Hi, I've got the next catalogue product for you: a compact six-axis industrial robot arm. Technical colleges, research labs and small assembly shops keep asking us for one to move small parts between fixtures and load test rigs. I expect 2,000 a year. It needs 905 mm reach from the base's turning axis to the centre of the wrist, and 7 kg payload including the gripper, with the weight's centre anywhere within 50 mm of the middle of the tool face. Every joint should manage at least 225 degrees a second, and the base should turn at least 150 degrees each way. It should come back to the same point within 0.05 mm.

It bolts to our standard stand, which has a 250 mm square top and four M10 threads on a centred 160 mm square. The tool face has to be ISO 9409-1-31.5-4-M5, so that customers can use the grippers they own. Two people must be able to lift it into place, so keep it under 60 kg. It lives indoors behind a fence, gets dusty and is wiped down, and none of our own cables or hoses may hang outside. Near the wrist, customers need to switch three double-acting air grippers from a 4.9 bar supply, and they need at least eight signal wires. Our existing cabinet supplies 200 V three-phase servo power and 24 V. If the power fails the arm must stay where it is, and it must know its position when power returns.

We're a machine shop with our own assembly benches. Two limits: anything longer than about half a metre has to go on the one gantry machine, and we have no furnace for heat-treating large pieces.

---

**What 7 kg at full stretch does**

I start with the arm held out level. The reach divides into 30 mm from the turning axis forward to the shoulder, 445 mm of upper arm and 430 mm of forearm. The tool face is 80 mm beyond the wrist centre, and the load may sit 50 mm beyond that. Its lever about the shoulder is therefore 1,005 mm, and 7 × 9.81 × 1.005 = 69 Nm. I estimate 14 kg for the upper arm, 4 for the elbow, 5 for the forearm and 2 for the wrist, with centres at 0.2, 0.445, 0.715 and 0.90 m. They add 98 Nm, so the shoulder must hold about 167 Nm.

Repeatability settles the gears. At 985 mm from the turning axis, one arcminute of play in a planetary gearbox is already 0.29 mm, against 0.05 mm allowed. I take strain wave units with crossed roller output bearings, which have practically no backlash. Any belt goes ahead of the gear, so that its stretch is divided by the ratio.

**An arm held from both sides**

The upper arm could hang on one side of the turret, carried by the gear's own bearing. That is narrower, but every sideways swing then tilts one bearing, and the harness has to find a way past a solid gear. I put the arm between two cheeks, with the gear on one side and a 100 × 116 × 8 bearing on the other, about 110 mm apart. Even if the base's whole 333 Nm peak reached the shoulder as tilt, each side would see 333 / 0.11 = 3.0 kN. The support hub is hollow, and the harness goes through it. The elbow and the wrist are built the same way. At elbow and wrist the belts run on the gear's side and the harness on the other, so they do not meet.

The price is a fork. The forearm is 120 mm wide and the fork 126 mm, so a folded forearm cannot roll. Outside -100° to +130° at the elbow, the controller must hold the forearm's roll within ±2°.

**Finding room for six motors**

Housed servos with brake and encoder are the easy choice, and four axes have them. The base motor stands beside the turning axis and drives by belt, which leaves the axis hollow for cables. The forearm's roll is arranged alike. The elbow motor lies in the upper arm, about 205 mm back from its joint. At 1.7 kg this takes 3.4 Nm off the shoulder, and it leaves the elbow free.

The shoulder has no room for this. The gear takes 57 mm and a housed 750 W motor 118, and 175 mm does not go into a drum 127 mm wide. I build a frameless motor into a turned case behind the gear. Gear, motor, brake and encoder then take 136 mm, and the encoder's end reaches into the hollow hub. The last axis has the same trouble: 134 mm with a housed motor, where the wrist has about 115. The built-in motor needs 110.

Need against rating, axis by axis:
- Base: no weight to hold. With about 14 kg m² at full stretch, the 333 Nm peak gives 24 rad/s², and 285°/s is reached in about 0.2 s.
- Shoulder: 167 Nm needed, 178 rated, 459 peak.
- Elbow: about 60 Nm needed, 87 rated.
- Forearm roll and wrist bend: about 9 Nm each, against 29 and 17.9.
- Tool: 7 × 9.81 × 0.05 = 3.4 Nm, against 7.

The fastest motor is the base's: 285 / 6 × 100 × 40 / 32 = 5,940 rpm, just under its 6,000.

At the four main joints the gear's pilot centres the link, and screw friction carries the torque. At the base, twelve M5 at 6.9 kN on a 36 mm radius hold 12 × 6.9 × 36 × 0.15 = 447 Nm against 333. Two diamond pins per joint set the angle. They are free along the line that joins them, so they do not fight the pilot.

**Hollow links, 2,000 times a year**

The links are closed, hollow bodies. Milling them from solid would turn most of the metal into chips, and pressure die casting would wash away the sand cores that they need. I choose gravity die casting in A356, with 2° of draft on most sides. Walls run from 11 mm in the base to 4.5 mm in the elbow. The foundry does the T6 treatment, since we have no furnace for it. Only the upper arm, 593 mm long, needs the gantry machine; whether that has the hours for 2,000 a year must still be worked out. Fitted screws in two reamed holes keep its two sides in line from one set-up to the next.

Covers are injection moulded ABS, 2.5 mm thick, on foam gaskets. The screws bear on pads that pass through the foam, or on steel posts, so they clamp solid and the squeeze is fixed. Liquid thread locker cracks ABS, so these screws get a dry nylon patch. Hubs and shafts are turned from C45. The seats of the fast shafts are ground, with a relief groove at each shoulder. Motor plates are laser-cut. Slots in them, or at the base in the casting's deck, let a motor slide to tighten its belt. The forearm roll motor's plate and posts are aluminium, to lead its heat into the casting.

**Cables that turn with the joints**

Power and signals enter through two receptacles on the rear panel, with two air inlets beside them. At the base and the forearm roll the wires lie loose along the axis and twist, while the hoses cross in coils of their own. The roll axis has 585 mm of free wire for 270° each way, or 460°/m on average. I expect under 900°/m at the worst place, against 1,000 for the screened pairs, and this needs a life test. At shoulder and elbow the bundle bends in a bow into a hollow hub, and at the wrist it lies in a flat spiral in front of one. The wires are tied or clipped on both sides of each joint they cross.

The harness is two looms that part behind a hand hole in the upper arm. Three double-solenoid valves sit in the forearm, with six switched ports and one direct port on its roof, beside a ten-contact socket.

**Building it and getting back in**

Assembly runs from the base upward. The shoulder motor is built into its case on the bench and goes into the drum before the arm is lowered between the cheeks; its brake and encoder follow from the cable side. The support hub slides in last, so that the cheeks are not strained. The upper loom is drawn in while the forearm is still empty. Bottom plate, lids and covers close only when everything is plugged in. The base belt's tension screws are reached through one plugged hole in the turret, which is turned over each of the four.

**Check against the brief**

- Reach 905 mm: met, 30 + 445 + 430.
- Payload 7 kg: the ratings cover it at the other joints, but it is not yet shown at the shoulder, where the margin is only 11 Nm and rests on estimated link weights. These must be worked out from the model before release. To be tested on the first arm.
- Speed: met by the ratings. The shoulder is slowest at 252°/s. Its gear input turns at 5,050 rpm, which I believe is about 5% over the usual limit with grease, so the gear maker must confirm it, or the controller must cap the joint at 240°/s. The 225°/s asked for needs only 4,500 rpm.
- Base travel: met, ±170° now, and at least ±150° with the stronger stop described below.
- Return within 0.05 mm: to be tested.
- Mass under 60 kg: met, 51 kg.
- Stand: met. Four 12 mm holes on a 160 mm square take the M10 bolts. The foot is 196 mm wide and reaches 116 mm behind the axis, where the plate ends at 125. The connector housing leans out over the plate's edge higher up.
- Tool face: met, four M5 on 31.5 mm.
- Air and signals: met in number, six switched ports and ten wires. Flow through the 2.5 mm hoses is to be tested.
- Supply: missed. The motors take 200 V, the brakes and valves 24 V, so these are served. The encoders also need 5 V, which the cabinet does not supply, so a converter from 24 V must be added on the encoder board in the base before release, and the board's two supply contacts must bring it 24 V in place of 5 V. Six encoders at 0.08 A take 0.48 A, or 2.4 W. The converter's circuit, its room among the board's plugs and its heat have to be worked out.
- Nothing outside: met for our own lines from the rear panel on. The customer's run from forearm to gripper is outside.
- Dust and wiping: the covers have gaskets, and base, elbow and forearm roll have shaft seals. The other joints rely on the seals in their gears and bearings, and the bottom plate has no gasket. To be tested.
- Power failure: every motor has a spring-applied brake. The shoulder's holds 2.4 × 120 = 288 Nm against 167, so it is met there, and at the tool too, with 0.32 × 50 = 16 Nm against 3.4. The brakes in the housed motors are to be tested: the elbow's must hold 60 / 100 = 0.6 Nm, those of forearm roll and wrist bend about 0.1. A battery keeps the encoders' turn counts, so the arm knows its position when power returns: met, for about 800 hours without power in all, with two 2.4 Ah cells and six encoders at 1 mA each. The cells cannot be recharged, so they must be changed before that.

One weakness remains. The stretched arm at full base speed carries ½ × 14 × 5.0² = 175 J, and the mechanical stops cannot swallow that. The controller must brake first. In a crash the stop pin bends, and it is then drawn out and changed. Because the controller can fail, the base needs a stop that holds without it. That need is missed, and a stronger stop must come before release: a longer buffer alone would still let the pin bend, so pin, seat and the turret's lug must be strengthened with it. Together they must take the 175 J and what the motor adds by its spin and its push, and they may cost up to 20° of the ±170°. The buffer's stroke and force have to be worked out first, since they set the load on the other three. The stops of shoulder, elbow and wrist bend must be checked in the same way. Forearm roll and tool have no mechanical stop at all, only software limits. No line of ours crosses the tool's joint, but a runaway roll would wind up the harness. That stays open: the roll needs a stop that allows its 270° each way, to be designed before release. The model does not yet include the changes named here: it still has the weaker base stop, no stop for the roll, and an encoder board with 5 V supply contacts and no converter.

design.py (build123d, millimetres) builds the pieces and their assembly, and ends with product, the parts list, where each made piece names the folder of its shop programs. Its other words: bodies: what moves as one, the first standing still; joins: how the copies of a body hold; joints: a tree, each at 0 in the pose drawn; couples: gears, screws, belts and cables; order: each copy with the way it comes from, and how far; show: about six seconds of the product at work; stands: false if it is held, hung or bolted down; mounted: what a wall, door or bench holds; yearly: how many are made in a year; spec: the ratings, loads, sizes and flows of such a product; drives: what moves each axis; tools: tool points with their payload; unit: two parts of one bought reducer or screw; harnesses: wires and cables with their ends, holds and runs, cut to length; tolerances: datums, sizes and fits that matter, by piece. Part 1 of 5:

FILE: design.py
"""Six-axis industrial arm, 905 mm reach, 7 kg payload. The arm faces -y; drives lie on the -x side, cables on the +x side."""

import math
from collections import namedtuple
from functools import cache
from itertools import pairwise

from build123d import *


# ---------------------------------------------------------------- Axes
SHOULDER_Z, SHOULDER_Y = 395, -30
UPPER_ARM, ELBOW_OFFSET, FOREARM, HAND = 445, 20, 430, 80
POSE = {"J1": 0, "J2": -24, "J3": 117, "J4": 3, "J5": 22, "J6": 0}  # 0 is the arm stretched straight up
LIMITS = {"J1": (-170, 170), "J2": (-100, 135), "J3": (-136, 153), "J4": (-270, 270), "J5": (-120, 120), "J6": (-360, 360)}
OVERRUN = 1  # from a limit of J2, J3 or J5 to its hard stop; the castings clear each other for 4 more, and the buffers give 2.6 at most
# Outside J3_FREE the forearm lies in the fork of the upper arm, and the controller holds J4 within J4_FOLDED.
J3_FREE, J4_FOLDED = (-100, 130), (-2, 2)

# ---------------------------------------------------------------- Castings, covers, fits
DRAFT, STOCK, PROUD = 2, 1.5, 1  # a faced boss stands proud of the cored wall round it
COVER_WALL, COVER_DRAFT, SEAM = 2.5, 3, 0.6
GATE_WIDTH, GATE_LAND, GASKET_LIP = 8, 1.3, 1.5
GASKET, GASKET_GAP, RUBBER_GAP = 1, 0.7, 0.8  # free; foam squeezed under a cover; rubber squeezed under a plate
PILOT_PLAY, PRESS, BOND_GAP, LEAD_IN = 0.04, 0.02, 0.03, 0.5
JOURNAL_FIT, RELIEF = 0.005, (1.1, 0.2)  # the middle of k5 on a ground bearing seat; width and depth of the groove at its shoulder
CIRCLED_PLAY = 0.08  # the upper arm's seats, and all over 100 across, are circled with an end mill and gauged
SLIDE, HUB_PLAY, HUB_FLOAT = 0.02, 0.3, 0.5  # a support hub slides into its bearing, is centred by it, and leaves it free along the axis
END_CLEAR = 0.2  # behind a spigot and over a trapped flange, so that only the clamped faces bear
PITCH = {3: 0.5, 4: 0.7, 5: 0.8, 6: 1, 8: 1.25, 10: 1.5, 12: 1}
CLEARANCE = {3: 3.4, 4: 4.5, 5: 5.5, 6: 6.6, 8: 9}
CAP_HEAD = {3: (5.5, 2.5), 4: (7, 3), 5: (8.5, 4), 6: (10, 5), 8: (13, 6)}  # ISO 4762: head, key
WASHER = {4: (4.3, 9, 0.8), 5: (5.3, 10, 1), 6: (6.4, 12, 1.6)}  # ISO 7089: bore, outside, height
TOOTHED_WASHER, LUG = {3: (3.2, 6, 1.2), 4: (4.3, 8, 1.2)}, 0.8  # DIN 6798; a ring terminal
BUTTON_HEAD = {3: (5.7, 1.65, 2), 4: (7.6, 2.2, 2.5)}  # ISO 7380: head, height, key
KEYS = {8: (3, 1.8, 8), 11: (4, 2.5, 8), 14: (5, 3, 10), 19: (6, 3.5, 12)}  # DIN 6885 B, by shaft: width, depth in the shaft, length; servo shafts of 8 take the 3 key
DOWEL = (6, 14)  # two key each main reducer to its link, and a plain ISO 2338 one keys the J2 output hub to the turret
# The pilot centres a link on its reducer, so both dowels there are diamond pins: they bear along the bolt circle and are free across it.
DIAMOND_HEAD, DIAMOND_LAND, DIAMOND_FLANK = 7.5, 1.2, 30  # length, width, angle
DOWEL_POSITION = 0.04  # the zone of their holes in the link, from its pilot
# Mastering: a gauge pin joins the two links with J1, J2 and J4 at 0 and J3 at 90. J5 and J6 are set by the tool flange's face and dowel hole.
GAUGE, J1_GAUGE, GAUGE_DEPTH, GAUGE_PLUG = 6, 8, 6, (6.3, 14)
J2_GAUGE, J3_GAUGE, J4_GAUGE = (67, -40), (49, 0), 59  # radius and angle; J4 has a notch on the drive side

# ---------------------------------------------------------------- Base
FOOT, FOOT_CORNER, FOOT_SEAT, FOOT_TOP, FOOT_BLEND = 196, 17, 14, 22, 4
FOOT_PITCH, FOOT_HOLE, FOOT_SPOT, FOOT_DOWEL = 160, 12, 75, (91, -65)  # the seats take ISO 7089 M10 washers
PEDESTAL_LOW, PEDESTAL_TOP, BASE_TOP, BASE_WALL = 96, 108, 204, 11  # radii, height, wall
BOX_HALF, BOX_TOP, BOX_BACK, BOX_LEAN, BOX_WALL = 63, 200, 116, 8, 8
DECK_LOW, DECK_TOP, WELL = 176, 188, 198  # the deck carries the J1 drive
FLOOR_OPENING, FLOOR_RECESS, FLOOR_DEPTH, FLOOR_PCD, FLOOR_PLATE = 172, 190, 3.5, 180, 3
PANEL_MID, PANEL_SIZE, PANEL_WINDOW, PANEL_T = 101, (118, 186), (94, 162), 3
PANEL_SCREWS = [(u, v) for u in (-53, 53) for v in (-86, 0, 86)]
Receptacle = namedtuple("Receptacle", "flange pitch back_d barrel_d height")
POWER_RECEPTACLE, POWER_AT = Receptacle(50.8, 39.7, 38, 44.5, 21), (0, -52)  # MIL-DTL-5015 shell 28
SIGNAL_RECEPTACLE, SIGNAL_AT = Receptacle(36.5, 29.4, 30, 32, 16), (-26, -6)  # MIL-DTL-26482 shell 20
RECEPTACLES, RECEPTACLE_T, RECEPTACLE_BACK = ((POWER_RECEPTACLE, POWER_AT), (SIGNAL_RECEPTACLE, SIGNAL_AT)), 2.5, 7
AIR_INLETS, AIR_THREAD, INLET_LENGTH = [(-37, -66), (37, -66)], 12, 12
BATTERY_V, BATTERY_SIZE, BATTERY_PITCH = 30, (56, 32, 17), 66
BOARD_V, BOARD_SIZE, BOARD_PITCH, BOARD_T, BOARD_POST = 64, (76, 28), (68, 20), 1.6, 6
EARTH_AT = (20, -12)  # on the panel
J1_STOP_Y, J1_STOP_SEAT, J1_STOP_BOSS, J1_STOP_PIN, J1_BUFFER = 120, 199, 26, (12, 35), (20, 15)  # behind the turret
J1_POST_R, J1_POST_ANGLES, J1_POST, J1_POST_SEAT, J1_POST_BOSS, J1_PLATE = 83, (153, 27, 120, 60), 45, 174, 13, 6
J1_CAP_ROOM = 48  # a bay in the floor opening, into which the encoder cap slides as the belt is tightened

# ---------------------------------------------------------------- Turret
# Rows: height, front, back, half width, fullness (0.55 is an ellipse)
TURRET_ROWS = [(203, -108, 108, 108, 0.55), (241, -109, 109, 110, 0.56), (280, -105, 104, 114, 0.62),
               (319, -100, 86, 120, 0.76), (357, -102, 60, 125, 0.9), (395, -105, 45, 126, 0.95)]
TURRET_LOW, TURRET_FLOOR, TURRET_WALL = 205, 223, 10
CHEEK_GAP, CHEEK_FLAT, CHEEK_FLARE, CHEEK_EDGE = 65, 88, 9, 2  # beyond the flat the cheeks open, to let the arm pass
LEDGE_Z, LEDGE_FLAT, LEDGE_FALL, LEDGE_BLEND = 273, 50, (36, 30), 12  # it falls to the front and to the back
LEDGE_PLATE, LEDGE_T, LEDGE_PITCH, LEDGE_OPENING = 90, 2, 70, 84
PAD_X, PAD_Y, PAD_Z, PAD_PITCH, PAD_WIDTH, PAD_BLEND = 116, 9, 228, 28, 22, 4
CHEEK_POST, CHEEK_POST_AT = 12, (-52, 288)  # across the hollow cheek, it keeps the harness out of the narrow front
DOG = [(-125, 208), (-100, 208), (-100, 233), (-125, 215)]  # the J1 stop dog, seen from the side
DOG_HALF, DOG_BLEND = 7, 2
KEY_HOLE_Z, KEY_HOLE_BOSS, KEY_HOLE_PLUG = 249, 20, 10  # J1 brings it over each tension screw of its belt, and over its gauge hole
SHOULDER_LAND, SHOULDER_SEAM, SHOULDER_OPENING, SHOULDER_SEAT = 100, -57, 63.5, 108
SHOULDER_SCREWS = [(34, 44, 52), (-34, 44, 128), (53.5, -14, 0), (-53.5, -14, 180)]  # place, and the way that its scallop opens
HUB_FACE, HUB_BORE, HUB_FLANGE, HUB_T, HUB_PCD, HUB_FLAT = 75, 104, 126, 5.5, 116, -52.5
OUTPUT_HUB_ANGLES = [90 + a for a in (0, 20, -20, 56, -56, 70, -70, 84, -84, 119, -119)]
HUB_DOWEL_ANGLE = -41
SUPPORT_HUB_ANGLES = [90 + a for a in (0, 66, -66, 119, -119)]

# ---------------------------------------------------------------- Upper arm (origin on J2, J3 straight above)
# Rows: height, front, back, half width at the edges, crown of the sides, the crown's lead, edge radius
ARM_ROWS = [(0, -75, 75, 63, 0, 30, 3), (40, -73, 75, 63, 0, 30, 4), (80, -66, 73, 63, 0, 30, 6), (120, -57, 70, 66, 2, 30, 7),
            (160, -48, 68, 75, 7, 30, 7), (200, -42, 69, 86, 12, 27, 7), (240, -41, 72, 91, 16, 20, 7), (280, -42, 76, 92, 21, 13, 6),
            (320, -47, 78, 92, 25, 9, 6), (360, -56, 77, 92, 27, 8, 6), (402, -68, 75, 92, 27, 8, 6), (445, -73, 73, 92, 27, 8, 6)]
ARM_WALL, DRUM_HALF, DRUM_R, FORK_GAP, PRONG_FLOOR = 7, 63, 75, 63, 72
DRUM_FACE, DRUM_BOSS = 63.5, 146
WEB, RIDGE_R, WEB_BLEND = [(-70, 66), (-7, 321), (110, 185)], 11, 8  # ramp, ridge and back slope between the prongs
CLAMP_RIB, CLAMP_GAP, DRUM_RIB_X = 7, 83, 8  # three ribs by which the casting is bolted down for milling; the two in the drum are then cut away
RIDGE_RIB = 271  # its lower edge
CLAMP_HOLES = [(CLAMP_RIB / 2, -3, RIDGE_RIB + 7), (DRUM_RIB_X, 47, 0)] + [(DRUM_RIB_X, y, z) for y in (-47, 47) for z in (-11, 11)]
LOCATING_HOLES = [(CLAMP_RIB / 2, 8, RIDGE_RIB + 7), (DRUM_RIB_X, -47, 0)]  # reamed for fitted screws, which keep the seats of both sides in line
HAND_HOLE_Y, HAND_HOLE_Z, HAND_HOLE_WALL = 65, 122, 8  # in the back, to the plugs of J2 and J3; its lid is a second ledge plate
DISH_AT, DISH_SIZE = (-34, 212), (132, 66, 3)  # length, width, depth
ARM_LAND, ARM_SEAT, ARM_RIM = 90, 93.5, 10
ARM_SEAMS = {1: (248, 24), -1: (197, 0)}  # height and slant; the belt cover reaches down over the J3 motor
ARM_SCREWS = [(-32, 246, 180), (-44, 352, 192), (-63, 456, 172), (0, 509, 90), (65, 420, 0), (66, 296, 0)]
J2_SEAT_X, J2_RING, J2_RING_BORE, J2_PLATE = 0.5, 12, 114, 6
FEED_RIB = 30  # half-round, on the drum's wall between the flange screws; the risers feed the J2 ring through these ribs
J3_MOTOR_Y, J3_MOTOR_X, J3_PLATE = 13, -79, 5
J3_PLATE_SCREWS = [(-20, 322), (9, 328), (44, 308)]
J3_CAP, J3_CAP_T, J3_CAP_PCD, J3_BELT_X = 84, 4, 76, -92.5

# ---------------------------------------------------------------- Elbow housing (origin on J3)
ELBOW_FRONT, ELBOW_BACK, ELBOW_HALF, ELBOW_SIDE, ELBOW_WALL, EDGE_R = -96, 56, 58, 62, 4.5, 16
ELBOW_BOSS, ELBOW_RING = {-1: 110, 1: 120}, 13.5  # on the cable side it is a ring deep enough for the stop groove
ELBOW_OUTLINE = [(-140, -29), (-8, -70), (100, -55), (100, 79), (-20, 85), (-140, 83)]
ELBOW_BULKHEAD, ELBOW_WEB, J4_POST_BOSS = -84, 7, 15
ELBOW_COVER, ELBOW_COVER_Z, ELBOW_COVER_PITCH = (115, 137, 24), 10, (96, 116)
# Plate and posts are aluminium, set on heat paste: they lead the J4 motor's heat into the casting at about 1.3 K/W.
J4_MOTOR_ANGLE, J4_POSTS, J4_POST, J4_POST_HEX, J4_PLATE_T = 53, [(41, -22), (-4, 47)], 35, 13, 6

# ---------------------------------------------------------------- Forearm (origin on J4, above J3)
FOREARM_BACK, FOREARM_HALF, NOSE_R, FOREARM_TAPER, FOREARM_WALL = -97, 60, 52, 1.8, 5
FOREARM_LAND, FOREARM_SEAM, FOREARM_SEAT, FOREARM_FLOOR = 46, -273, 52, 40
FOREARM_SCREWS = [(y, s * z, s * 90) for y, z in ((-366, 45), (-280, 47.5)) for s in (1, -1)]
NOSE_POST_TOP, NOSE_POST_ANGLES = 53, (135, 225)  # the two front screws stand on the bolt circle of the J5 hub
WRIST_GAP, FORK_ROOT, ROOT_HOLE, FOREARM_BULKHEAD, J4_SCREW_BOSS, J4_CABLE_WAY = 33, -357, 56, -123, 54, 32
J5_MOTOR_X, FOREARM_WINDOW = -44, (68, 80, -317, -3)  # the window: length, height, and its middle
VALVE_Y, VALVE_TOP, VALVE_SIZE, PORT_BLOCK, VALVE_PITCH, VALVE_SPOT = -321, 47, (58, 58, 23), (26, 38, 11), 50, 54
AIR_BORE, AIR_GALLERY, AIR_PORTS = 2.5, -5, [(u, v) for u in (-7.5, 7.5) for v in (-12, 0, 12)] + [(0, 6)]
SOCKET_Y, SOCKET_SEAT, SOCKET = -264, 55.5, Receptacle(30, 22, 16, 18, 11)
J5_PLATE, VALVE_PLUG, SOCKET_PLUG = 3, (10.2, 4.6, 3.2), (12, 5.4, 4.7)  # sockets for JST GH 7 and PHD 10

# ---------------------------------------------------------------- Wrist (origin at the wrist centre; lengths along J6 from there)
WRIST_R, WRIST_HALF, WRIST_ROOM, NECK_D, NECK_END = 51, 32, 21.5, 63, 53
NOSE_D, NOSE_END, NOSE_SPIGOT, NOSE_SPIGOT_END = 64, 70, 56, 44
J6_FLATS, WRIST_WEB = 41, 3.5  # across the motor case; under the screws of J5
EAR_PCD, EAR_ANGLE, EAR_R, EAR_T, EAR_BLEND = 77, 108, 5, 4, 7.5
# ISO 9409-1-31.5-4-M5
TOOL_PCD, TOOL_PILOT, TOOL_RECESS, TOOL_DOWEL, TOOL_THREAD = 31.5, 40, 20, 5, 5
DRIVE_PIN = (4, 6)  # carries the torque from the reducer to the flange
TOOL_RECESS_DEPTH, TOOL_SCREW_SEAT, TOOL_COUNTERBORE = 6, 9, 6  # the heads of its own screws are sunk in the floor of the recess

# ---------------------------------------------------------------- Drives
# The belt drives have housed servo motors of a short-frame series, with brake and encoder, and with their shafts cut to length.
Motor = namedtuple("Motor", "square corner pcd bolt holes pilot flange barrel stack brake_d brake_end cap_d length shaft reach box sockets plug")
MOTOR_750 = Motor(80, 99, 90, 5, 4, 70, 8, 92, 60, 66, 92, 46, 118, 19, 25, 46, (25, 39), (14.2, 10, 9.2))
MOTOR_400 = Motor(60, 78, 70, 4, 4, 50, 7, 58, 60, 56, 88, 46, 108, 14, 18.5, 36, (36, 52), (14.2, 10, 9.2))
MOTOR_150 = Motor(40, 53, 46, 4, 2, 30, 5, 52, 70, 38, 92, 35, 108, 8, 21.5, 24.5, (43, 57), (10.3, 7.3, 6.2))
MOTOR_100 = Motor(40, 53, 46, 4, 2, 30, 5, 52, 62, 38, 84, 35, 100, 8, 12, 24.5, (70, 60), (10.3, 7.3, 6.2))
MOTOR_PILOT, SHAFT_FLAT, END_SCREW = 2.5, 0.8, (5, 12)
ENCODER_PLUG, BRAKE_PLUG = (9, 4.6, 3.2), (4, 4.6, 3.2)  # the sockets take latched JST GH 6 and GH 2
# Drum and wrist have no room for a housed motor behind a full-length reducer, so J2 and J6 are built in: a frameless stator and rotor in a turned case,
# a shaft in two bearings, an end shield, a servo brake and a kit encoder. Heights run from the reducer's back face; sockets: radius, angle, offset, height.
Bearing = namedtuple("Bearing", "bore outside width")
Stator = namedtuple("Stator", "d stack head rim bore gap plug")  # head: an end winding; rim: the bare edge of the laminations
Brake = namedtuple("Brake", "d length bore pcd grip")
BuiltIn = namedtuple("BuiltIn", "stator seat case_d case_end shield shield_pcd bearing bearing_z rotor_seat brake sockets")
MOTOR_2 = BuiltIn(Stator(100, 15, 6, 2.5, 75, 0.6, (10, 10, 9.2)), -11.5, 112, -35, 3, 106, Bearing(15, 24, 5), (-11.5, -32.5), 17.5, Brake(60, 28, 12, 52, 25),
                  ((56.5, -38, 0, -28), (34, -75, 0, -43), (34, -105, 0, -43)))
MOTOR_6 = BuiltIn(Stator(38, 22, 3.5, 1.5, 24, 0.4, (7.3, 7.3, 6.2)), -15, 52, -42.5, 6.5, 45, Bearing(8, 16, 5), (-10.5, -46), 10.5, Brake(39, 14, 7, 32, 11),
                  ((24.5, 0, 0, -37), (24.5, 0, -9, -52), (24.5, 0, 0, -52)))
ENCODER, ENCODER_BOLTS, ENCODER_GRIP, ENCODER_SEAT, SHIELD_SPIGOT = (35, 13), (28, 2, 3), 8, (5, 4), 1.5
# The cup units of J2 and J6 hold gear sets of the catalogue's length, 44 and 28.5 from the output flange to the end of the hub; J5 is a short hat unit 20, 90 x 19.
# Heights run from the back of the flange toward the output. Bolts: circle, number, thread, and its depth.
Reducer = namedtuple("Reducer", "flange flange_t bolts body back front out_d out_z out_t out_bolts dowels", defaults=(0,))
REDUCER_1 = Reducer(147, 11, (132, 12, 5), 115, -32.5, 21, 97, 25, 22, (72, 12, 5, 14), 72)
REDUCER_2 = Reducer(138, 11, (125, 12, 6), 113, 0, 53, 80, 57, 18, (55, 8, 8, 14), 64)
REDUCER_3 = Reducer(107, 8, (96, 10, 5), 86, 0, 42, 63, 46, 21, (42, 8, 6, 15), 51)
REDUCER_4 = Reducer(95, 8, (84, 12, 3), 74, -25.5, 15, 62, 19, 16, (44, 8, 4, 12), 50)
REDUCER_5 = Reducer(90, 5.5, (84, 12, 3), 76, 0, 12.5, 64, 19, 14, (42, 12, 3, 6))
REDUCER_6 = Reducer(65, 5, (57, 4, 3), 51, -33.5, 5, 44, -1, 8, (13.5, 4, 3, 7.6))
Quill = namedtuple("Quill", "bore d end_d end_z bolts")  # the hollow input shafts of J1 and J4
QUILL_1, QUILL_4 = Quill(36, 44, 54, -39.5, (45, 6, 4)), Quill(21, 26, 34, -31.5, (27.5, 6, 3))
Wave = namedtuple("Wave", "room low high bore hub_d hub_end", defaults=(0, 0))  # wave generators, and the room that they turn in
WAVE_2, WAVE_3, WAVE_5, WAVE_6 = Wave(80, 1, 17, 14, 26, -5), Wave(63, 8.5, 24, 12), Wave(52, 5.2, 11.5, 8), Wave(37, -33, -24.5, 6, 14, -37.5)
Belt = namedtuple("Belt", "pitch width teeth driven driver")  # HTD 5M and 3M
BELT_1, BELT_3, BELT_4, BELT_5 = Belt(5, 15, 61, 40, 32), Belt(3, 9, 177, 40, 40), Belt(3, 9, 67, 40, 36), Belt(3, 6, 100, 30, 30)
BELT_FORM = {3: (0.38, 0.8, 1.15), 5: (0.57, 1.15, 2.05)}  # pitch line over the land, back over the pitch line, tooth height
PULLEY_FLANGE, PULLEY_MARGIN, BELT_TRAVEL, J5_BELT_X, J5_INPUT_END = 1, 0.5, 3, -52, -10.5
BEARING_2, BEARING_3, BEARING_5 = Bearing(100, 116, 8), Bearing(60, 78, 10), Bearing(50, 65, 7)
# A 6001 and a 6900 stand on either side of the J3 wave generator; the belt's greatest pull puts 240 N on the first.
BEARING_INPUT, BEARING_PILOT, INPUT_BEARING_Z, PILOT_BEARING_Z, INPUT_SEAT = Bearing(12, 28, 8), Bearing(10, 22, 6), -2, 25.5, 11
# A 698 and a 686 do the same at J5, where the belt puts 130 N on the first; the 698 has contact seals.
BEARING_INPUT_5, BEARING_PILOT_5, PILOT_5_Z, J5_CAP_T, J5_CAP_SPIGOT = Bearing(8, 19, 6), Bearing(6, 13, 5), 12.5, 2.5, 4.5
Hub = namedtuple("Hub", "flange flange_t pilot pilot_l bore bolts")
HUB_FLARE = 4
HUB_2 = Hub(HUB_FLANGE, HUB_T, HUB_BORE, HUB_FACE - DRUM_HALF, 94, (HUB_PCD, 5, 5))
HUB_3 = Hub(88, 5, 65, PRONG_FLOOR - ELBOW_SIDE, 52, (76, 6, 4))
HUB_5 = Hub(79, 6, 54, FOREARM_FLOOR - WRIST_HALF, 44, (71, 4, 3))
# The slim seals are made to order with the reducers.
SEAL_1, SEAL_2, SEAL_3, SEAL_4, SEAL_6 = Bearing(115, 127, 4), Bearing(26, 35, 4), Bearing(86, 96, 5), Bearing(95, 105, 5), Bearing(14, 20, 3)
SEAL_INPUT = Bearing(12, 22, 4)
O_RING, O_GROOVE, O_DEPTH, SPIGOT, J2_O_RING, J6_O_RING = 1.5, 2, 1.15, 5, 101.5, 43.5
J2_PILOT, J2_PILOT_HEIGHT = 90, 3  # a ring on the motor case centres it in the reducer
# Tough pins meet urethane, which touches before any casting does. A drive's peak torque leaves all of a stop elastic: 200 MPa in the J1 pin, 460 in that of J2.
# In a crash from speed the pin is the fuse and bends, at 8.5 kN (J1) and 20 kN (J2), before the dog, its seat or the stop ring yield; it is then drawn by its thread and changed.
Stop = namedtuple("Stop", "radius angle pin length head groove depth", defaults=(0, 0))  # head: how far the pin's back stands from the middle of the arm
STOPS = {"J2": Stop(63, -135, 12, 51, 98), "J3": Stop(49, 98, 12, 30, 82.5, 13, 10), "J5": Stop(41, 0, 8, 12, FOREARM_FLOOR, 9, 4.5)}
PULL_DOWEL_SEAT = 11.98  # 12 N7, which grips the m6 pins of J1 and J3
STOP_BOSS, J2_PAD, J3_PAD, J5_PLUG = 20, (12, 6, 16), 10, (9.3, 4)
STOP_RING, STOP_LUG, STOP_NOTCH = 23, 45.5, 39  # heights over the J2 reducer's flange
PULL_THREAD = {8: (5, 8), 12: (6, 12)}  # ISO 8733, by pin: thread, depth
SLEEVE_1, SLEEVE_4 = (35, 31, 60, 88), (20.4, 17.6, 36, 67)  # outside, bore, flange, length
SLEEVE_SEAT, SLEEVE_DRAFT, OUTPUT_HUB_WEB = 3, 0.6, 10
SLEEVE_FLANGE = SLEEVE_SEAT - END_CLEAR
BRACKET_T, BRACKET_FOOT, BRACKET_PITCH, BRACKET_FINGER, BRACKET_HEEL = 1.5, 20, 12, 8, 7.5
SHORT_BRACKET, LONG_BRACKET, TIE_PLATE = 27, 50, 72
CLIP, FORK_POST, WRIST_POST = (4.1, 7.5), 8, 28


# ---------------------------------------------------------------- Places: z points out of the face named
def right(x, y=0, z=0):
    return Location(Plane((x, y, z), x_dir=(0, 1, 0), z_dir=(1, 0, 0)))


def left(x, y=0, z=0):
    return Location(Plane((x, y, z), x_dir=(0, -1, 0), z_dir=(-1, 0, 0)))


def side(way, x, y=0, z=0, turn=0):
    return right(x, y, z) * Rot(Z=turn) if way > 0 else left(-x, y, z) * Rot(Z=180 - turn)


def front(y, x=0, z=0):
    return Location(Plane((x, y, z), x_dir=(1, 0, 0), z_dir=(0, -1, 0)))


def rear(y, x=0, z=0):
    return Location(Plane((x, y, z), x_dir=(-1, 0, 0), z_dir=(0, 1, 0)))


def up(z):
    return Pos(0, 0, z)


def spots(place, points):
    return [place * Pos(u, v) for u, v in points]


def grid(place, across, along):
    return spots(place, [(u * across / 2, v * along / 2) for u in ((-1, 1) if across else (0,)) for v in ((-1, 1) if along else (0,))])


def polar(radius, angle):
    return radius * math.cos(math.radians(angle)), radius * math.sin(math.radians(angle))


def ring(place, bolts, start=None):
    circle, count = bolts[:2]
    return spots(place, [polar(circle / 2, (180 / count if start is None else start) + k * 360 / count) for k in range(count)])


def lifted(places, height):
    return [place * up(height) for place in places]


def motor_holes(place, motor):
    return ring(place, (motor.pcd, motor.holes), 45)


def pitch_radius(belt, teeth):
    return teeth * belt.pitch / (2 * math.pi)


def centres(belt):
    """The distance between the pulleys at which the belt is taut."""
    free = (belt.teeth - (belt.driven + belt.driver) / 2) * belt.pitch / 2
    return free - (pitch_radius(belt, belt.driven) - pitch_radius(belt, belt.driver)) ** 2 / (2 * free)


HERE, FLIP = Location(), Rot(Y=180)
SLOPE = math.tan(math.radians(DRAFT))
ON_BASE = (Align.CENTER, Align.CENTER, Align.MIN)

ARM = Pos(0, SHOULDER_Y, SHOULDER_Z) * Rot(X=POSE["J2"])
ELBOW = ARM * up(UPPER_ARM) * Rot(X=POSE["J3"] - 90)
FORE = ELBOW * up(ELBOW_OFFSET) * Rot(Y=-POSE["J4"])
WRIST = FORE * Pos(0, -FOREARM) * Rot(X=POSE["J5"])

# On the base and the turret
FLOOR = up(FLOOR_DEPTH) * FLIP
FLOOR_SCREWS = (FLOOR_PCD, 8, 3)
PANEL = Pos(0, BOX_BACK) * Rot(X=-BOX_LEAN) * rear(0, z=PANEL_MID)
PANEL_IN, PANEL_OUT = PANEL * up(RUBBER_GAP) * FLIP, PANEL * up(RUBBER_GAP + PANEL_T)
RECEPTACLE_SEAT = PANEL * up(RUBBER_GAP - RECEPTACLE_T)  # behind the panel, so that they come off it with their wires on
J1_UNIT = up(DECK_TOP)
J1_POSTS = [polar(J1_POST_R, a) for a in J1_POST_ANGLES]
J1_STOP, KEY_HOLE = Pos(0, J1_STOP_Y, J1_STOP_SEAT), Pos(0, J1_POST_R, KEY_HOLE_Z)
J1_MOTOR = Pos(0, centres(BELT_1), J1_POST_SEAT - J1_POST - J1_PLATE) * Rot(Z=-12)
J1_BELT = J1_UNIT * up(QUILL_1.end_z - PULLEY_FLANGE - PULLEY_MARGIN - BELT_1.width / 2) * Rot(Z=90)
BASE_BRACKET, BASE_EARTH = (Rot(Z=turn) * Pos(0, 76, DECK_LOW) * FLIP for turn in (-125, -165))
TURRET_BRACKET = up(TURRET_FLOOR) * Rot(Z=120) * Pos(0, -25)
LEDGE = up(LEDGE_Z - LEDGE_T)
PANEL_EARTH, TURRET_EARTH = PANEL * Pos(*EARTH_AT, RUBBER_GAP) * FLIP, TURRET_BRACKET * Pos(0, 48.5)
CHEEK = {way: (right if way > 0 else left)(way * HUB_FACE, SHOULDER_Y, SHOULDER_Z) for way in (1, -1)}
CHEEK_HOLES = {1: [polar(HUB_PCD / 2, a) for a in SUPPORT_HUB_ANGLES], -1: [polar(HUB_PCD / 2, a) for a in OUTPUT_HUB_ANGLES]}
COVER_POSTS = [screw[:2] for screw in SHOULDER_SCREWS]
HUB_DOWEL = Pos(*polar(HUB_PCD / 2, HUB_DOWEL_ANGLE))
J2_STOP = left(-STOPS["J2"].head, SHOULDER_Y, SHOULDER_Z) * Rot(Z=STOPS["J2"].angle) * Pos(STOPS["J2"].radius, 0)

# On the upper arm
J2_UNIT = left(J2_SEAT_X - J2_PLATE)
J2_MOTOR = J2_UNIT * Rot(Z=90 + sum(LIMITS["J2"]) / 2)  # x points straight up at mid travel
SHOULDER_GUIDE = J2_MOTOR * Pos(37.5, 17, MOTOR_2.case_end - MOTOR_2.shield) * Rot(X=180)
J2_FLANGE = J2_UNIT * Rot(Z=STOPS["J2"].angle + sum(LIMITS["J2"]) / 2 + 90)  # y points to the lug of the stop ring, opposite the pin at mid travel
J2_BLOCK = J2_FLANGE * up(REDUCER_2.flange_t)
HAND_HOLE, DRUM_TIE = rear(HAND_HOLE_Y, z=HAND_HOLE_Z), rear(-40, 22, 135) * Rot(Z=180)
LIDS = (LEDGE, ARM * HAND_HOLE)
J3_UNIT = right(-PRONG_FLOOR - REDUCER_3.flange_t, 0, UPPER_ARM)
J3_MOTOR_Z = UPPER_ARM - math.sqrt(centres(BELT_3) ** 2 - J3_MOTOR_Y ** 2)
J3_MOTOR = left(J3_MOTOR_X, J3_MOTOR_Y, J3_MOTOR_Z) * Rot(Z=-90)
J3_BELT = left(J3_BELT_X, 0, UPPER_ARM) * Rot(Z=-math.degrees(math.acos(-J3_MOTOR_Y / centres(BELT_3))))
J3_PADS = [left(J3_MOTOR_X, y, z) for y, z in J3_PLATE_SCREWS]
J3_HUB_FACE = right(PRONG_FLOOR, 0, UPPER_ARM)
J3_HUB = J3_HUB_FACE * Rot(Z=STOPS["J3"].angle)
J3_STOP = J3_HUB * Pos(STOPS["J3"].radius, 0, STOPS["J3"].head - PRONG_FLOOR)
J3_HUB_FLAT = STOPS["J3"].radius - STOP_BOSS / 2 - 1.5
PRONG_TIE = right(PRONG_FLOOR, 8, 352) * Rot(Z=180)

# On the elbow housing
J3_OUTPUT = right(-PRONG_FLOOR - REDUCER_3.flange_t + REDUCER_3.out_z)
J4_UNIT = front(ELBOW_FRONT, z=ELBOW_OFFSET)
J4_POST_SEAT = front(ELBOW_BULKHEAD + PROUD, z=ELBOW_OFFSET)
J4_PLATE = J4_POST_SEAT * up(-J4_POST - J4_PLATE_T)
J4_MOTOR = J4_PLATE * Pos(*polar(centres(BELT_4), J4_MOTOR_ANGLE)) * Rot(Z=180)
J4_BELT = J4_UNIT * up(QUILL_4.end_z - PULLEY_FLANGE - PULLEY_MARGIN - BELT_4.width / 2) * Rot(Z=J4_MOTOR_ANGLE)
ELBOW_BRACKET = J3_OUTPUT * up(ELBOW_WEB) * Rot(Z=180)
ELBOW_LAND = rear(ELBOW_BACK, z=ELBOW_COVER_Z)

# On the forearm
J4_OUTPUT = front(ELBOW_FRONT - REDUCER_4.out_z)
J5_UNIT = right(-FOREARM_FLOOR - REDUCER_5.flange_t, -FOREARM)
J5_MOTOR = left(J5_MOTOR_X, centres(BELT_5) - FOREARM) * Rot(Z=180)
J5_PLATE_SCREWS = [(0, -32), (0, 32)]
J5_BELT = left(J5_BELT_X, -FOREARM) * Rot(Z=180)
J5_INPUT_KEY = up(J5_INPUT_END) * Rot(X=180)
J5_HUB = right(FOREARM_FLOOR, -FOREARM)
J5_HUB_FACE = FOREARM_FLOOR + HUB_5.flange_t
NOSE_POST = NOSE_POST_TOP - J5_HUB_FACE
J5_STOP = right(STOPS["J5"].head, STOPS["J5"].radius - FOREARM)
FOREARM_TIE = right(-WRIST_GAP, -305, -32) * Rot(Z=-90)  # its finger points at the window
TROUGH_CLIP, FORK_CLIP = (right(FOREARM_FLOOR, -361, z) for z in (-24, 18))
VALVES, USER_SOCKET = Pos(0, VALVE_Y, VALVE_TOP), Pos(0, SOCKET_Y, SOCKET_SEAT)
VALVE_BACK = rear(VALVE_SIZE[1] / 2, z=-15)  # an end block, on which both inlets and the socket lie in sight of the window
VALVE_SOCKET, VALVE_INLETS = VALVE_BACK * Pos(-2, 0), spots(VALVE_BACK, [(-16, 0), (-24, 0)])

# On the wrist
J5_OUTPUT = right(-FOREARM_FLOOR - REDUCER_5.flange_t + REDUCER_5.out_z)
J6_MOTOR, J6_UNIT, TOOL = front(-NOSE_END - REDUCER_6.back), front(-NOSE_END), front(-HAND)
EARS = [polar(EAR_PCD / 2, EAR_ANGLE + a) for a in (0, 180)]
SHIELD_CLIP = right(J6_FLATS / 2, 7, MOTOR_6.case_end - MOTOR_6.shield / 2) * Rot(Z=-75)  # on a flat of the J6 end shield
SHIELD_EARTH = right(J6_FLATS / 2, -8, MOTOR_6.case_end - MOTOR_6.shield / 2)  # beside it
CLIPS = (FORE * TROUGH_CLIP, FORE * FORK_CLIP * up(FORK_POST), WRIST * J6_MOTOR * SHIELD_CLIP * up(WRIST_POST))  # the last two on the two sides of J5


# ---------------------------------------------------------------- Features
Cut = namedtuple("Cut", "kind name places size depth through outline bore", defaults=(False, None, None))


def pocket(name, floor, outline, height):
    """All inside the outline is milled away, from the floor up."""
    return Cut("pocket", name, [floor * up(height)], 0, height, outline=outline)


def recess(name, mouth, d, depth):
    return Cut("recess", name, [mouth], d, depth)


def seat(name, mouth, d, depth):
    """A bore that locates something, with a lead-in."""
    return Cut("seat", name, [mouth], d, depth)


def drilled(name, mouths, d, depth):
    return Cut("drill", name, mouths, d, depth, True)


def spot_faced(name, floors, d, height):
    return Cut("spot", name, lifted(floors, height), d, height)


def back_faced(name, places, d, bore, bore_d):
    """A seat on the far side of a wall, faced through the bore in it."""
    return Cut("behind", name, places, d, 2 * STOCK, bore=(bore, bore_d))


def tapped(name, mouths, thread, depth, through=False):
    return Cut("tap", name, mouths, thread, depth, through)


def reamed(name, mouths, d, depth, through=True):
    return Cut("ream", name, mouths, d, depth, through)


def pilot_depth(cut):
    """How deep the drill goes before the tap or reamer."""
    return cut.depth + (0 if cut.through else 2 * PITCH[cut.size] if cut.kind == "tap" else 0.6)


def pilot_drill(cut):
    return math.floor(20 * (cut.size - (PITCH[cut.size] if cut.kind == "tap" else 0.2)) + 0.5) / 20


def rod(places, d, low, high, mode=Mode.ADD):
    """Cylinders along z of the places, in the part that is being built."""
    with Locations(*lifted(places if isinstance(places, list) else [places], low)):
        Cylinder(d / 2, high - low, align=ON_BASE, mode=mode)


def prism(place, outline, low, high, mode=Mode.ADD, taper=0):
    """An outline extruded along z of the place, in the part that is being built."""
    extrude(place * up(low) * outline, high - low, dir=Plane(place).z_dir, taper=taper, mode=mode)


def turned(profile):
    """A solid of revolution through (diameter, height) points."""
    with BuildPart() as solid:
        with BuildSketch(Plane.XZ):
            Polygon(*[(d / 2, z) for d, z in profile], align=None)
        revolve(axis=Axis.Z)
    return solid.part


def cutter(cut):
    with BuildPart() as room:
        if cut.kind == "pocket":
            prism(HERE, cut.outline, -cut.depth, 0)
        else:
            rod(HERE, cut.size, -cut.depth, 0)
        if cut.kind in ("tap", "ream") and not cut.through:
            rod(HERE, pilot_drill(cut), -pilot_depth(cut), 0)
        if cut.kind == "seat":
            with Locations(up(-LEAD_IN)):
                Cone(cut.size / 2, cut.size / 2 + LEAD_IN, LEAD_IN, align=ON_BASE)
    return room.part


def machine(cuts):
    """Takes the machined features out of the part that is being built: faces, then bores, then holes."""
    for kinds in (("pocket",), ("recess", "seat", "spot", "back", "behind"), ("drill", "tap", "ream")):
        tools = [(cut, cutter(cut)) for cut in cuts if cut.kind in kinds]
        if tools:
            add([place * tool for cut, tool in tools for place in cut.places], mode=Mode.SUBTRACT)


def oblong(width, height, radius, u=0, v=0):
    with BuildSketch() as outline:
        with Locations((u, v)):
            RectangleRounded(width, height, radius)
    return outline.sketch


def disc(d):
    with BuildSketch() as outline:
        Circle(d / 2)
    return outline.sketch


def slot(length, width, u=0, v=0, turn=0):
    with BuildSketch() as outline:
        with Locations((u, v)):
            SlotCenterToCenter(length, width, rotation=turn)
    return outline.sketch


def rounded(points, radii):
    """A polygon with a radius at each corner."""
    with BuildSketch() as outline:
        Polygon(*points, align=None)
        for point, radius in zip(points, radii):
            if radius:
                fillet(outline.vertices().sort_by_distance((*point, 0))[0], radius)
    return outline.sketch


def stop_angles(joint):
    """Where the two buffers lie in the groove of the moving link: half-round pads at J3, round plugs at J5."""
    stop = STOPS[joint]
    zero, apart = (90, stop.pin / 2) if joint == "J3" else (0, (stop.pin + stop.groove) / 2)
    beyond = OVERRUN + math.degrees(apart / stop.radius)
    return stop.angle + zero - LIMITS[joint][1] - beyond, stop.angle + zero - LIMITS[joint][0] + beyond


def stop_groove(joint, face):
    stop, (start, end) = STOPS[joint], stop_angles(joint)
    with BuildSketch() as groove:
        with BuildLine(mode=Mode.PRIVATE) as path:
            CenterArc((0, 0), stop.radius, start, end - start)
        SlotArc(path.wire(), stop.groove)
    return pocket(f"{joint} stop groove", face * up(-stop.depth), groove.sketch, stop.depth + 1)


def buffer_places(joint, face):
    """On the groove's floor, with y into the groove's end."""
    stop = STOPS[joint]
    return [face * Rot(Z=a) * Pos(stop.radius, 0, -stop.depth) * Rot(Z=turn) for a, turn in zip(stop_angles(joint), (180, 0))]


def dowel_places(face, unit):
    return grid(face, unit.dowels, 0)


def circled(d):
    """The circled seat for a reducer of that size."""
    return d - PILOT_PLAY + CIRCLED_PLAY


def gauge_notch(face, u):
    """Half of the notch across J4."""
    return pocket("gauge notch", face * up(-GAUGE_DEPTH), slot(10, GAUGE, u + math.copysign(5, u)), GAUGE_DEPTH)


# ---------------------------------------------------------------- The skin
def oval(z, y0, y1, half, full):
    """A section of the turret, from a circle to nearly a square."""
    y, reach = (y0 + y1) / 2, (y1 - y0) / 2
    lean = SLOPE * half * (full - 0.55) * 2

    def quarter(way, end):
        return [(0, y + end * reach, z), (way * full * half, y + end * (reach - lean), z), (way * half, y + end * full * reach, z), (way * half, y, z)]

    return Wire([Edge.make_bezier(*q) for q in (quarter(1, -1), quarter(1, 1)[::-1], quarter(-1, 1), quarter(-1, -1)[::-1])])


def crowned(z, y0, y1, half, crown, lead, edge):
    """A section of the upper arm: front and back with draft, blended edges, crowned sides."""
    def quarter(way, y, inward):
        start, corner = Vector(0, y, z), Vector(way * half, y + inward * SLOPE * half, z)
        shoulder = corner + Vector(way * crown, inward * lead, 0)
        before, after = (corner + (p - corner).normalized() * edge for p in (start, shoulder))
        return [[start, before], [before, corner, after], [after, shoulder, Vector(way * (half + crown), (y0 + y1) / 2, z)]]

    def back(curves):
        return [curve[::-1] for curve in curves[::-1]]

    return Wire([Edge.make_bezier(*c) for c in quarter(1, y0, 1) + back(quarter(1, y1, -1)) + quarter(-1, y1, -1) + back(quarter(-1, y0, 1))])


def barrel(section, y, z, way):
    """Closes a loft with half a turn of its last section about the joint's axis."""
    half = max(v.X for v in section.vertices())
    rim = [e for e in section.edges() if e.center().Y > y]
    return Solid.revolve(Face(Wire([*rim, Edge.make_line((-half, y, z), (half, y, z))])), 180, Axis((0, y, z), (way, 0, 0)))


@cache
def turret_skin(wall=0):
    sections = [oval(z, y0 + wall, y1 - wall, half - wall, full) for z, y0, y1, half, full in TURRET_ROWS]
    return Solid.make_loft(sections).fuse(barrel(sections[-1], SHOULDER_Y, SHOULDER_Z, 1))


@cache
def arm_skin(wall=0):
    sections = [crowned(z, y0 + wall, y1 - wall, half - wall * (1 - crown / 50), crown * (1 - wall / 50), lead, edge) for z, y0, y1, half, crown, lead, edge in ARM_ROWS]
    return Solid.make_loft(sections).fuse(barrel(sections[-1], 0, UPPER_ARM, 1), barrel(sections[0], 0, 0, -1))


def slab(outline, half, edge):
    """A side view drawn out to both sides, with draft from the middle and rounded edges."""
    with BuildPart() as body:
        prism(right(0), outline, 0, half, taper=DRAFT)
        fillet(body.faces().sort_by(Axis.X)[-1].edges(), edge)
        mirror(about=Plane.YZ)
    return body.part


@cache
def elbow_skin(wall=0):
    with BuildSketch() as outline:
        add(rounded(ELBOW_OUTLINE, (25, 90, 25, 25, 300, 25)))
        if wall:
            offset(amount=-wall)
    return slab(outline.sketch, ELBOW_HALF - wall, EDGE_R - wall)


@cache
def forearm_skin(wall=0):
    u, v = polar(NOSE_R - wall, 90 + FOREARM_TAPER)
    tail = NOSE_R - wall + FOREARM * math.sin(math.radians(FOREARM_TAPER))
    s, t = polar(tail, 90 + FOREARM_TAPER)
    with BuildSketch() as outline:
        with BuildLine():
            ThreePointArc((u - FOREARM, v), (wall - NOSE_R - FOREARM, 0), (u - FOREARM, -v))
            Line((u - FOREARM, -v), (s, -t))
            ThreePointArc((s, -t), (tail, 0), (s, t))
            Line((s, t), (u - FOREARM, v))
        make_face()
    return slab(outline.sketch, FOREARM_HALF - wall, EDGE_R - wall)


def zone(seam, sink=0, inset=0, taper=COVER_DRAFT):
    """All that a cover takes of the skin: above its land, and on the +y side of its seam."""
    with BuildPart() as room:
        with BuildSketch(seam * up(-sink)):
            with Locations((0, inset)):
                Rectangle(500, 400, align=(Align.CENTER, Align.MIN))
        extrude(amount=70, taper=taper)
    return room.part


def cast_land(seam):
    return zone(seam, -STOCK, STOCK + 1, -DRAFT)


def land(name, seam, width, length, height, u=0):
    return pocket(name, seam * up(-GASKET_GAP), oblong(width, length, 11, u, length / 2), height)


def shoulder_seam(way):
    return CHEEK[way] * Pos(0, SHOULDER_SEAM, SHOULDER_LAND - HUB_FACE)


def arm_seam(way):
    height, slant = ARM_SEAMS[way]
    return (right if way > 0 else left)(way * ARM_LAND, 0, height) * Rot(Z=slant)


def forearm_seam(way):
    return (right if way > 0 else left)(way * FOREARM_LAND, FOREARM_SEAM) * Rot(Z=way * 90)

def shoulder_screws(way):
    return [CHEEK[way] * Pos(u, v, SHOULDER_SEAT - HUB_FACE) * Rot(Z=turn) for u, v, turn in SHOULDER_SCREWS]


def arm_screws(way, x):
    return [side(way, x, *screw) for screw in ARM_SCREWS]


def forearm_screws(way, x):
    return [side(way, x, *screw) for screw in FOREARM_SCREWS]


def j5_screws(way, angles, x):
    return spots(side(way, x, -FOREARM), [polar(HUB_5.bolts[0] / 2, a) for a in angles])


def nose_screws(way):
    return j5_screws(way, NOSE_POST_ANGLES, NOSE_POST_TOP + COVER_WALL)


def casting(outer, cores, cuts):
    """A link: its outer form with stock, less the sand cores, then machined."""
    with BuildPart() as link:
        add(outer)
        for core in cores:
            add(core, mode=Mode.SUBTRACT)
        machine(cuts)
    return link.part


# ---------------------------------------------------------------- Base
def box_outline(back, low, high, radius):
    lean = math.tan(math.radians(BOX_LEAN))
    return rounded([(20, low), (back + lean * low, low), (back + lean * high, high), (20, high)], [radius] * 4)


@cache
def base_outer():
    half, crown = FOOT / 2, SLOPE * FOOT / 4
    foot = rounded([(-half, crown - half), (0, -half - crown), (half, crown - half), (half, half - crown), (0, half + crown), (-half, half - crown)], (FOOT_CORNER, 0, FOOT_CORNER) * 2)
    root = PEDESTAL_LOW + 0.7
    profile = [(0, -5), (136, -5), (136, FOOT_SEAT), (root, FOOT_TOP), (PEDESTAL_TOP, BASE_TOP + STOCK), (0, BASE_TOP + STOCK)]
    with BuildPart() as base:
        revolve(Plane.XZ * rounded(profile, (0, 0, 0, FOOT_BLEND, 0, 0)), Axis.Z)
        prism(HERE, disc(300) - foot, -5, FOOT_TOP + 5, Mode.SUBTRACT)
        add(slab(box_outline(BOX_BACK + STOCK + 2, -20, BOX_TOP + 1, 7), BOX_HALF, 3))
        split(bisect_by=Plane.XY.offset(-STOCK))
    return base.part


@cache
def base_cores():
    low, high = 2 * (PEDESTAL_LOW - BASE_WALL), 2 * (PEDESTAL_TOP - BASE_WALL) - 4
    bore, well = REDUCER_1.body - 2 * STOCK, WELL - 2 * STOCK
    with BuildPart() as core:
        add(slab(box_outline(BOX_BACK - BOX_WALL, 12, BOX_TOP - 10, 9), BOX_HALF - BOX_WALL, 5))
        rod(HERE, 2 * PEDESTAL_TOP, DECK_LOW, BASE_TOP, Mode.SUBTRACT)
        add(turned([(0, -20), (FLOOR_OPENING, -20), (FLOOR_OPENING, 14), (low + 1, 20), (high, DECK_LOW - 3), (high - 3, DECK_LOW), (bore, DECK_LOW),
                    (bore, DECK_TOP + STOCK), (well, DECK_TOP + STOCK), (well, BASE_TOP + 20), (0, BASE_TOP + 20)]))
        prism(HERE, slot(BELT_TRAVEL, J1_CAP_ROOM, 0, centres(BELT_1), 90), -STOCK, FOOT_TOP)
        prism(J1_STOP, slot(14, J1_STOP_BOSS, 0, -7, 90), DECK_LOW - J1_STOP_SEAT, DECK_TOP - J1_STOP_SEAT, Mode.SUBTRACT)
        rod(J1_STOP, J1_STOP_BOSS, DECK_TOP - J1_STOP_SEAT, 0, Mode.SUBTRACT)
        for post in J1_POSTS:
            prism(up(DECK_LOW), slot(BELT_TRAVEL, J1_POST_BOSS, *post, 90), J1_POST_SEAT - STOCK - DECK_LOW, 1, Mode.SUBTRACT)
        prism(PANEL, oblong(*PANEL_WINDOW, 10), -16, 30)
    return [core.part]


def base_cuts():
    under = FLIP
    return [
        pocket("foot", under, oblong(230, 250, 11, 0, 10), 3),
        recess("bottom plate recess", under, FLOOR_RECESS, FLOOR_DEPTH),
        tapped("bottom plate screws", ring(FLOOR, FLOOR_SCREWS), 3, 7),
        drilled("foot bolts", grid(under, FOOT_PITCH, FOOT_PITCH), FOOT_HOLE, FOOT_TOP),
        reamed("foot dowels", grid(under * Pos(0, FOOT_DOWEL[1]), 2 * FOOT_DOWEL[0], 0), 6, FOOT_TOP),
        pocket("rim", up(BASE_TOP), disc(240), 3),
        recess("deck", up(BASE_TOP), WELL, BASE_TOP - DECK_TOP),
        seat("J1 reducer", J1_UNIT, circled(REDUCER_1.body), DECK_TOP - DECK_LOW + 1),
        tapped("J1 flange screws", ring(J1_UNIT, REDUCER_1.bolts, 0), 5, DECK_TOP - DECK_LOW, True),
        *[pocket("belt tension slot", up(J1_POST_SEAT - 0.3), slot(BELT_TRAVEL, CLEARANCE[6], *post, 90), DECK_TOP - J1_POST_SEAT + 0.3) for post in J1_POSTS],
        back_faced("motor post seats", spots(up(J1_POST_SEAT), J1_POSTS), J1_POST_BOSS + BELT_TRAVEL + 1, J1_UNIT, REDUCER_1.body),
        spot_faced("stop seat", [J1_STOP], J1_BUFFER[0] + 1, 4),
        reamed("J1 gauge hole", [J1_UNIT * Pos(0, J1_POST_R)], J1_GAUGE, GAUGE_DEPTH, False),
        pocket("panel face", PANEL, oblong(150, 230, 11), 6),
        tapped("panel screws", spots(PANEL, PANEL_SCREWS), 4, 8),
        Cut("back", "bolt seats", grid(up(FOOT_SEAT) * under, FOOT, FOOT), FOOT_SPOT, 8),
    ]


def base_jig_holes():
    deck = DECK_TOP - DECK_LOW
    return [
        tapped("bracket screws", grid(BASE_BRACKET * up(-deck) * FLIP, BRACKET_PITCH, 0), 3, deck, True),
        tapped("earth screw", [BASE_EARTH * up(-deck) * FLIP], 4, deck, True),
        reamed("J1 stop pin", [J1_STOP], PULL_DOWEL_SEAT, J1_STOP_SEAT - DECK_LOW),
    ]


def make_base():
    return casting(base_outer(), base_cores(), base_cuts() + base_jig_holes())


# ---------------------------------------------------------------- Turret
def cheek_slot(wall=0):
    """The room between the cheeks; its floor is the ledge, which falls away to the front and the back."""
    top = LEDGE_Z - wall
    fore, aft = (top - (150 - LEDGE_FLAT) * math.tan(math.radians(fall)) for fall in LEDGE_FALL)
    outline = rounded([(-150, fore), (-LEDGE_FLAT, top), (LEDGE_FLAT, top), (150, aft), (150, 490), (-150, 490)], (0, 20, 20, 0, 0, 0))
    gap, flare = CHEEK_GAP + wall, (300 - CHEEK_FLAT) * math.tan(math.radians(CHEEK_FLARE))
    half = [(0, gap), (2 * CHEEK_FLAT, gap), (600, gap + flare)]
    with BuildPart() as room:
        prism(right(0), outline, -120, 120)
        add(right(0, SHOULDER_Y, SHOULDER_Z) * turned(half + [(d, -x) for d, x in half[::-1]]), mode=Mode.INTERSECT)
        fillet([e for e in room.edges() if abs(e.center().X) > CHEEK_GAP - 1 and e.center().Z < LEDGE_Z + 1], LEDGE_BLEND + wall)
    return room.part


def cheek_opening(way, inset=0):
    """Round, with a flat below; on the drive side it goes round the boss of the stop pin."""
    stop, corner = STOPS["J2"], 12
    with BuildSketch() as outline:
        Circle(SHOULDER_OPENING - corner)
        split(bisect_by=Plane.ZX.offset(HUB_FLAT - 0.5 + corner))
        if way < 0:
            with Locations(polar(stop.radius, stop.angle)):
                Circle(STOP_BOSS / 2 + corner, mode=Mode.SUBTRACT)
        offset(amount=corner - inset)
    return outline.sketch


@cache
def turret_outer():
    with BuildPart() as turret:
        add(turret_skin())
        add(slab(rounded(DOG, (3, 3, 3, 4)), DOG_HALF, 2))
        fillet(turret.edges(Select.NEW), DOG_BLEND)
        for way in (1, -1):
            prism(side(way, PAD_X, PAD_Y, PAD_Z), slot(PAD_PITCH, PAD_WIDTH + 3), -18, 1, taper=5)
            fillet(turret.edges(Select.NEW), PAD_BLEND)
            add(cast_land(shoulder_seam(way)), mode=Mode.SUBTRACT)
        add(cheek_slot(), mode=Mode.SUBTRACT)
        fillet(turret.edges(Select.NEW), CHEEK_EDGE)
        prism(LEDGE, oblong(LEDGE_PLATE + 2, LEDGE_PLATE + 2, 11), 0, 5, Mode.SUBTRACT)
        prism(KEY_HOLE, slot(10, KEY_HOLE_BOSS - 4, 0, 5, 90), 0, 15, Mode.SUBTRACT)
    return turret.part


@cache
def turret_cores():
    with BuildPart() as hollow:
        add(turret_skin(TURRET_WALL))
        split(bisect_by=Plane.XY.offset(TURRET_FLOOR - PROUD))
        rod(up(TURRET_FLOOR), LEDGE_OPENING - 2, -PROUD - 1, STOCK, Mode.SUBTRACT)
        add(cheek_slot(TURRET_WALL), mode=Mode.SUBTRACT)
        rod(right(0, SHOULDER_Y, SHOULDER_Z), 2 * SHOULDER_OPENING + 12, -HUB_FACE - 1, HUB_FACE + 1, Mode.SUBTRACT)
        for way in (1, -1):
            prism(side(way, PAD_X, PAD_Y, PAD_Z), slot(PAD_PITCH, PAD_WIDTH), -22, 0, Mode.SUBTRACT)
            add(zone(shoulder_seam(way), 4.5, -4), mode=Mode.SUBTRACT)
        rod(right(CHEEK_GAP, *CHEEK_POST_AT), CHEEK_POST, 0, 45, Mode.SUBTRACT)
        rod(J2_STOP, STOP_BOSS + 6, HUB_FACE - STOPS["J2"].head, 0, Mode.SUBTRACT)
        prism(KEY_HOLE, slot(20, KEY_HOLE_BOSS, 0, 10, 90), TURRET_FLOOR - KEY_HOLE_Z - 1, 10, Mode.SUBTRACT)
        for way in (1, -1):
            prism(CHEEK[way], cheek_opening(way, 2), 1, 70)
        rod(HERE, LEDGE_OPENING, LEDGE_Z - 20, LEDGE_Z - LEDGE_T)
    return [hollow.part]


def turret_cuts():
    under, output = up(TURRET_LOW) * FLIP, J1_UNIT * up(REDUCER_1.out_z) * FLIP
    floor, wall, rim = TURRET_FLOOR + STOCK - DECK_TOP - REDUCER_1.out_z, HUB_FACE - CHEEK_GAP, SHOULDER_LAND - GASKET_GAP
    cuts = [
        pocket("skirt", under, disc(240), 3),
        seat("J1 seal", under, SEAL_1.outside, SEAL_1.width),
        recess("room over the reducer", under, REDUCER_1.body + 3, 5),
        seat("J1 output", output * up(3), REDUCER_1.out_d, 3),
        seat("sleeve flange", output, SLEEVE_1[2], SLEEVE_SEAT),
        recess("cable way", output, SLEEVE_1[1], floor + 1),
        drilled("J1 output screws", ring(output, REDUCER_1.out_bolts), CLEARANCE[5], floor),
        reamed("J1 dowels", dowel_places(output, REDUCER_1), DOWEL[0], floor),
        spot_faced("screw face", [up(TURRET_FLOOR)], LEDGE_OPENING - 1, STOCK + 0.5),
    ]
    for way in (1, -1):
        pad = side(way, PAD_X, PAD_Y, PAD_Z)
        cuts += [
            land("cover land", shoulder_seam(way), 210, 145, 29),
            pocket("hub face", CHEEK[way], cheek_opening(way), 50),
            seat("hub", CHEEK[way], HUB_BORE, wall + 1),
            tapped("hub screws", spots(CHEEK[way], CHEEK_HOLES[way]), 5, wall, True),
            pocket("accessory pad", pad, oblong(80, 50, 11), 2),
            tapped("accessory threads", grid(pad, PAD_PITCH, 0), 8, 12),
        ]
    return cuts + [
        spot_faced("way in for the gauge pin", spots(CHEEK[1], [polar(*J2_GAUGE)]), 14, 25),
        reamed("J2 gauge hole", spots(CHEEK[1], [polar(*J2_GAUGE)]), GAUGE, wall),
        reamed("hub dowel", [CHEEK[-1] * HUB_DOWEL], DOWEL[0], wall),
        reamed("J2 stop pin", [J2_STOP * up(rim - STOPS["J2"].head)], STOPS["J2"].pin, rim - CHEEK_GAP),
    ]


def turret_jig_holes():
    floor = TURRET_FLOOR - DECK_TOP - REDUCER_1.out_z - SLEEVE_SEAT
    return [
        tapped("bracket screws", grid(TURRET_BRACKET * up(-floor) * FLIP, BRACKET_PITCH, 0), 3, floor, True),
        tapped("earth screw", [TURRET_EARTH * up(-floor) * FLIP], 4, floor, True),
        tapped("ledge plate screws", grid(LEDGE, LEDGE_PITCH, LEDGE_PITCH), 4, TURRET_WALL - LEDGE_T, True),
        reamed("key and gauge hole", [KEY_HOLE], J1_GAUGE, KEY_HOLE_Z - TURRET_LOW),
        tapped("key hole plug", [KEY_HOLE], KEY_HOLE_PLUG, KEY_HOLE_PLUG + 3),
    ]


def make_turret():
    return casting(turret_outer(), turret_cores(), turret_cuts() + turret_jig_holes())


# ---------------------------------------------------------------- Upper arm
def fork_slot(half, ramp=0, slope=0):
    """The room between the prongs, above the web; ramp and slope move its two faces into the web."""
    (y0, z0), (y1, z1), (y2, z2) = WEB
    ridge = (y1 + 0.8 * ramp - 0.3 * slope, z1 - 0.85 * ramp - 1.15 * slope)
    outline = rounded([(-110, z0), (y0 + ramp, z0), ridge, (y2, z2 - 1.45 * slope), (y2, 540), (-110, 540)], (0, 0, RIDGE_R - slope, 0, 0, 0))
    with BuildPart() as room:
        prism(right(0), outline, -half, half)
        fillet([e for e in room.edges() if abs(e.center().X) > half - 1 and z0 + 10 < e.center().Z < z1 and abs(e.center().Y) < 100], WEB_BLEND + slope)
    return room.part


def dish():
    """The oval hollow in the ramp, which the folded forearm comes close to."""
    length, width, depth = DISH_SIZE
    across, along = (width ** 2 / (8 * depth), length ** 2 / (8 * depth))
    lean = math.degrees(math.atan2(WEB[1][0] - WEB[0][0], WEB[1][1] - WEB[0][1]))
    end, sag = 0.6 * length, (0.6 * length) ** 2 / (2 * along)
    with BuildPart() as spindle:
        with BuildSketch(Plane.XZ):
            with BuildLine():
                ThreePointArc((across - sag, -end), (across, 0), (across - sag, end))
                Polyline((across - sag, end), (across - 12, end), (across - 12, -end), (across - sag, -end))
            make_face()
        revolve(axis=Axis.Z, revolution_arc=30)
    return Pos(0, *DISH_AT) * Rot(X=-lean) * Pos(0, depth - across) * Rot(Z=75) * spindle.part
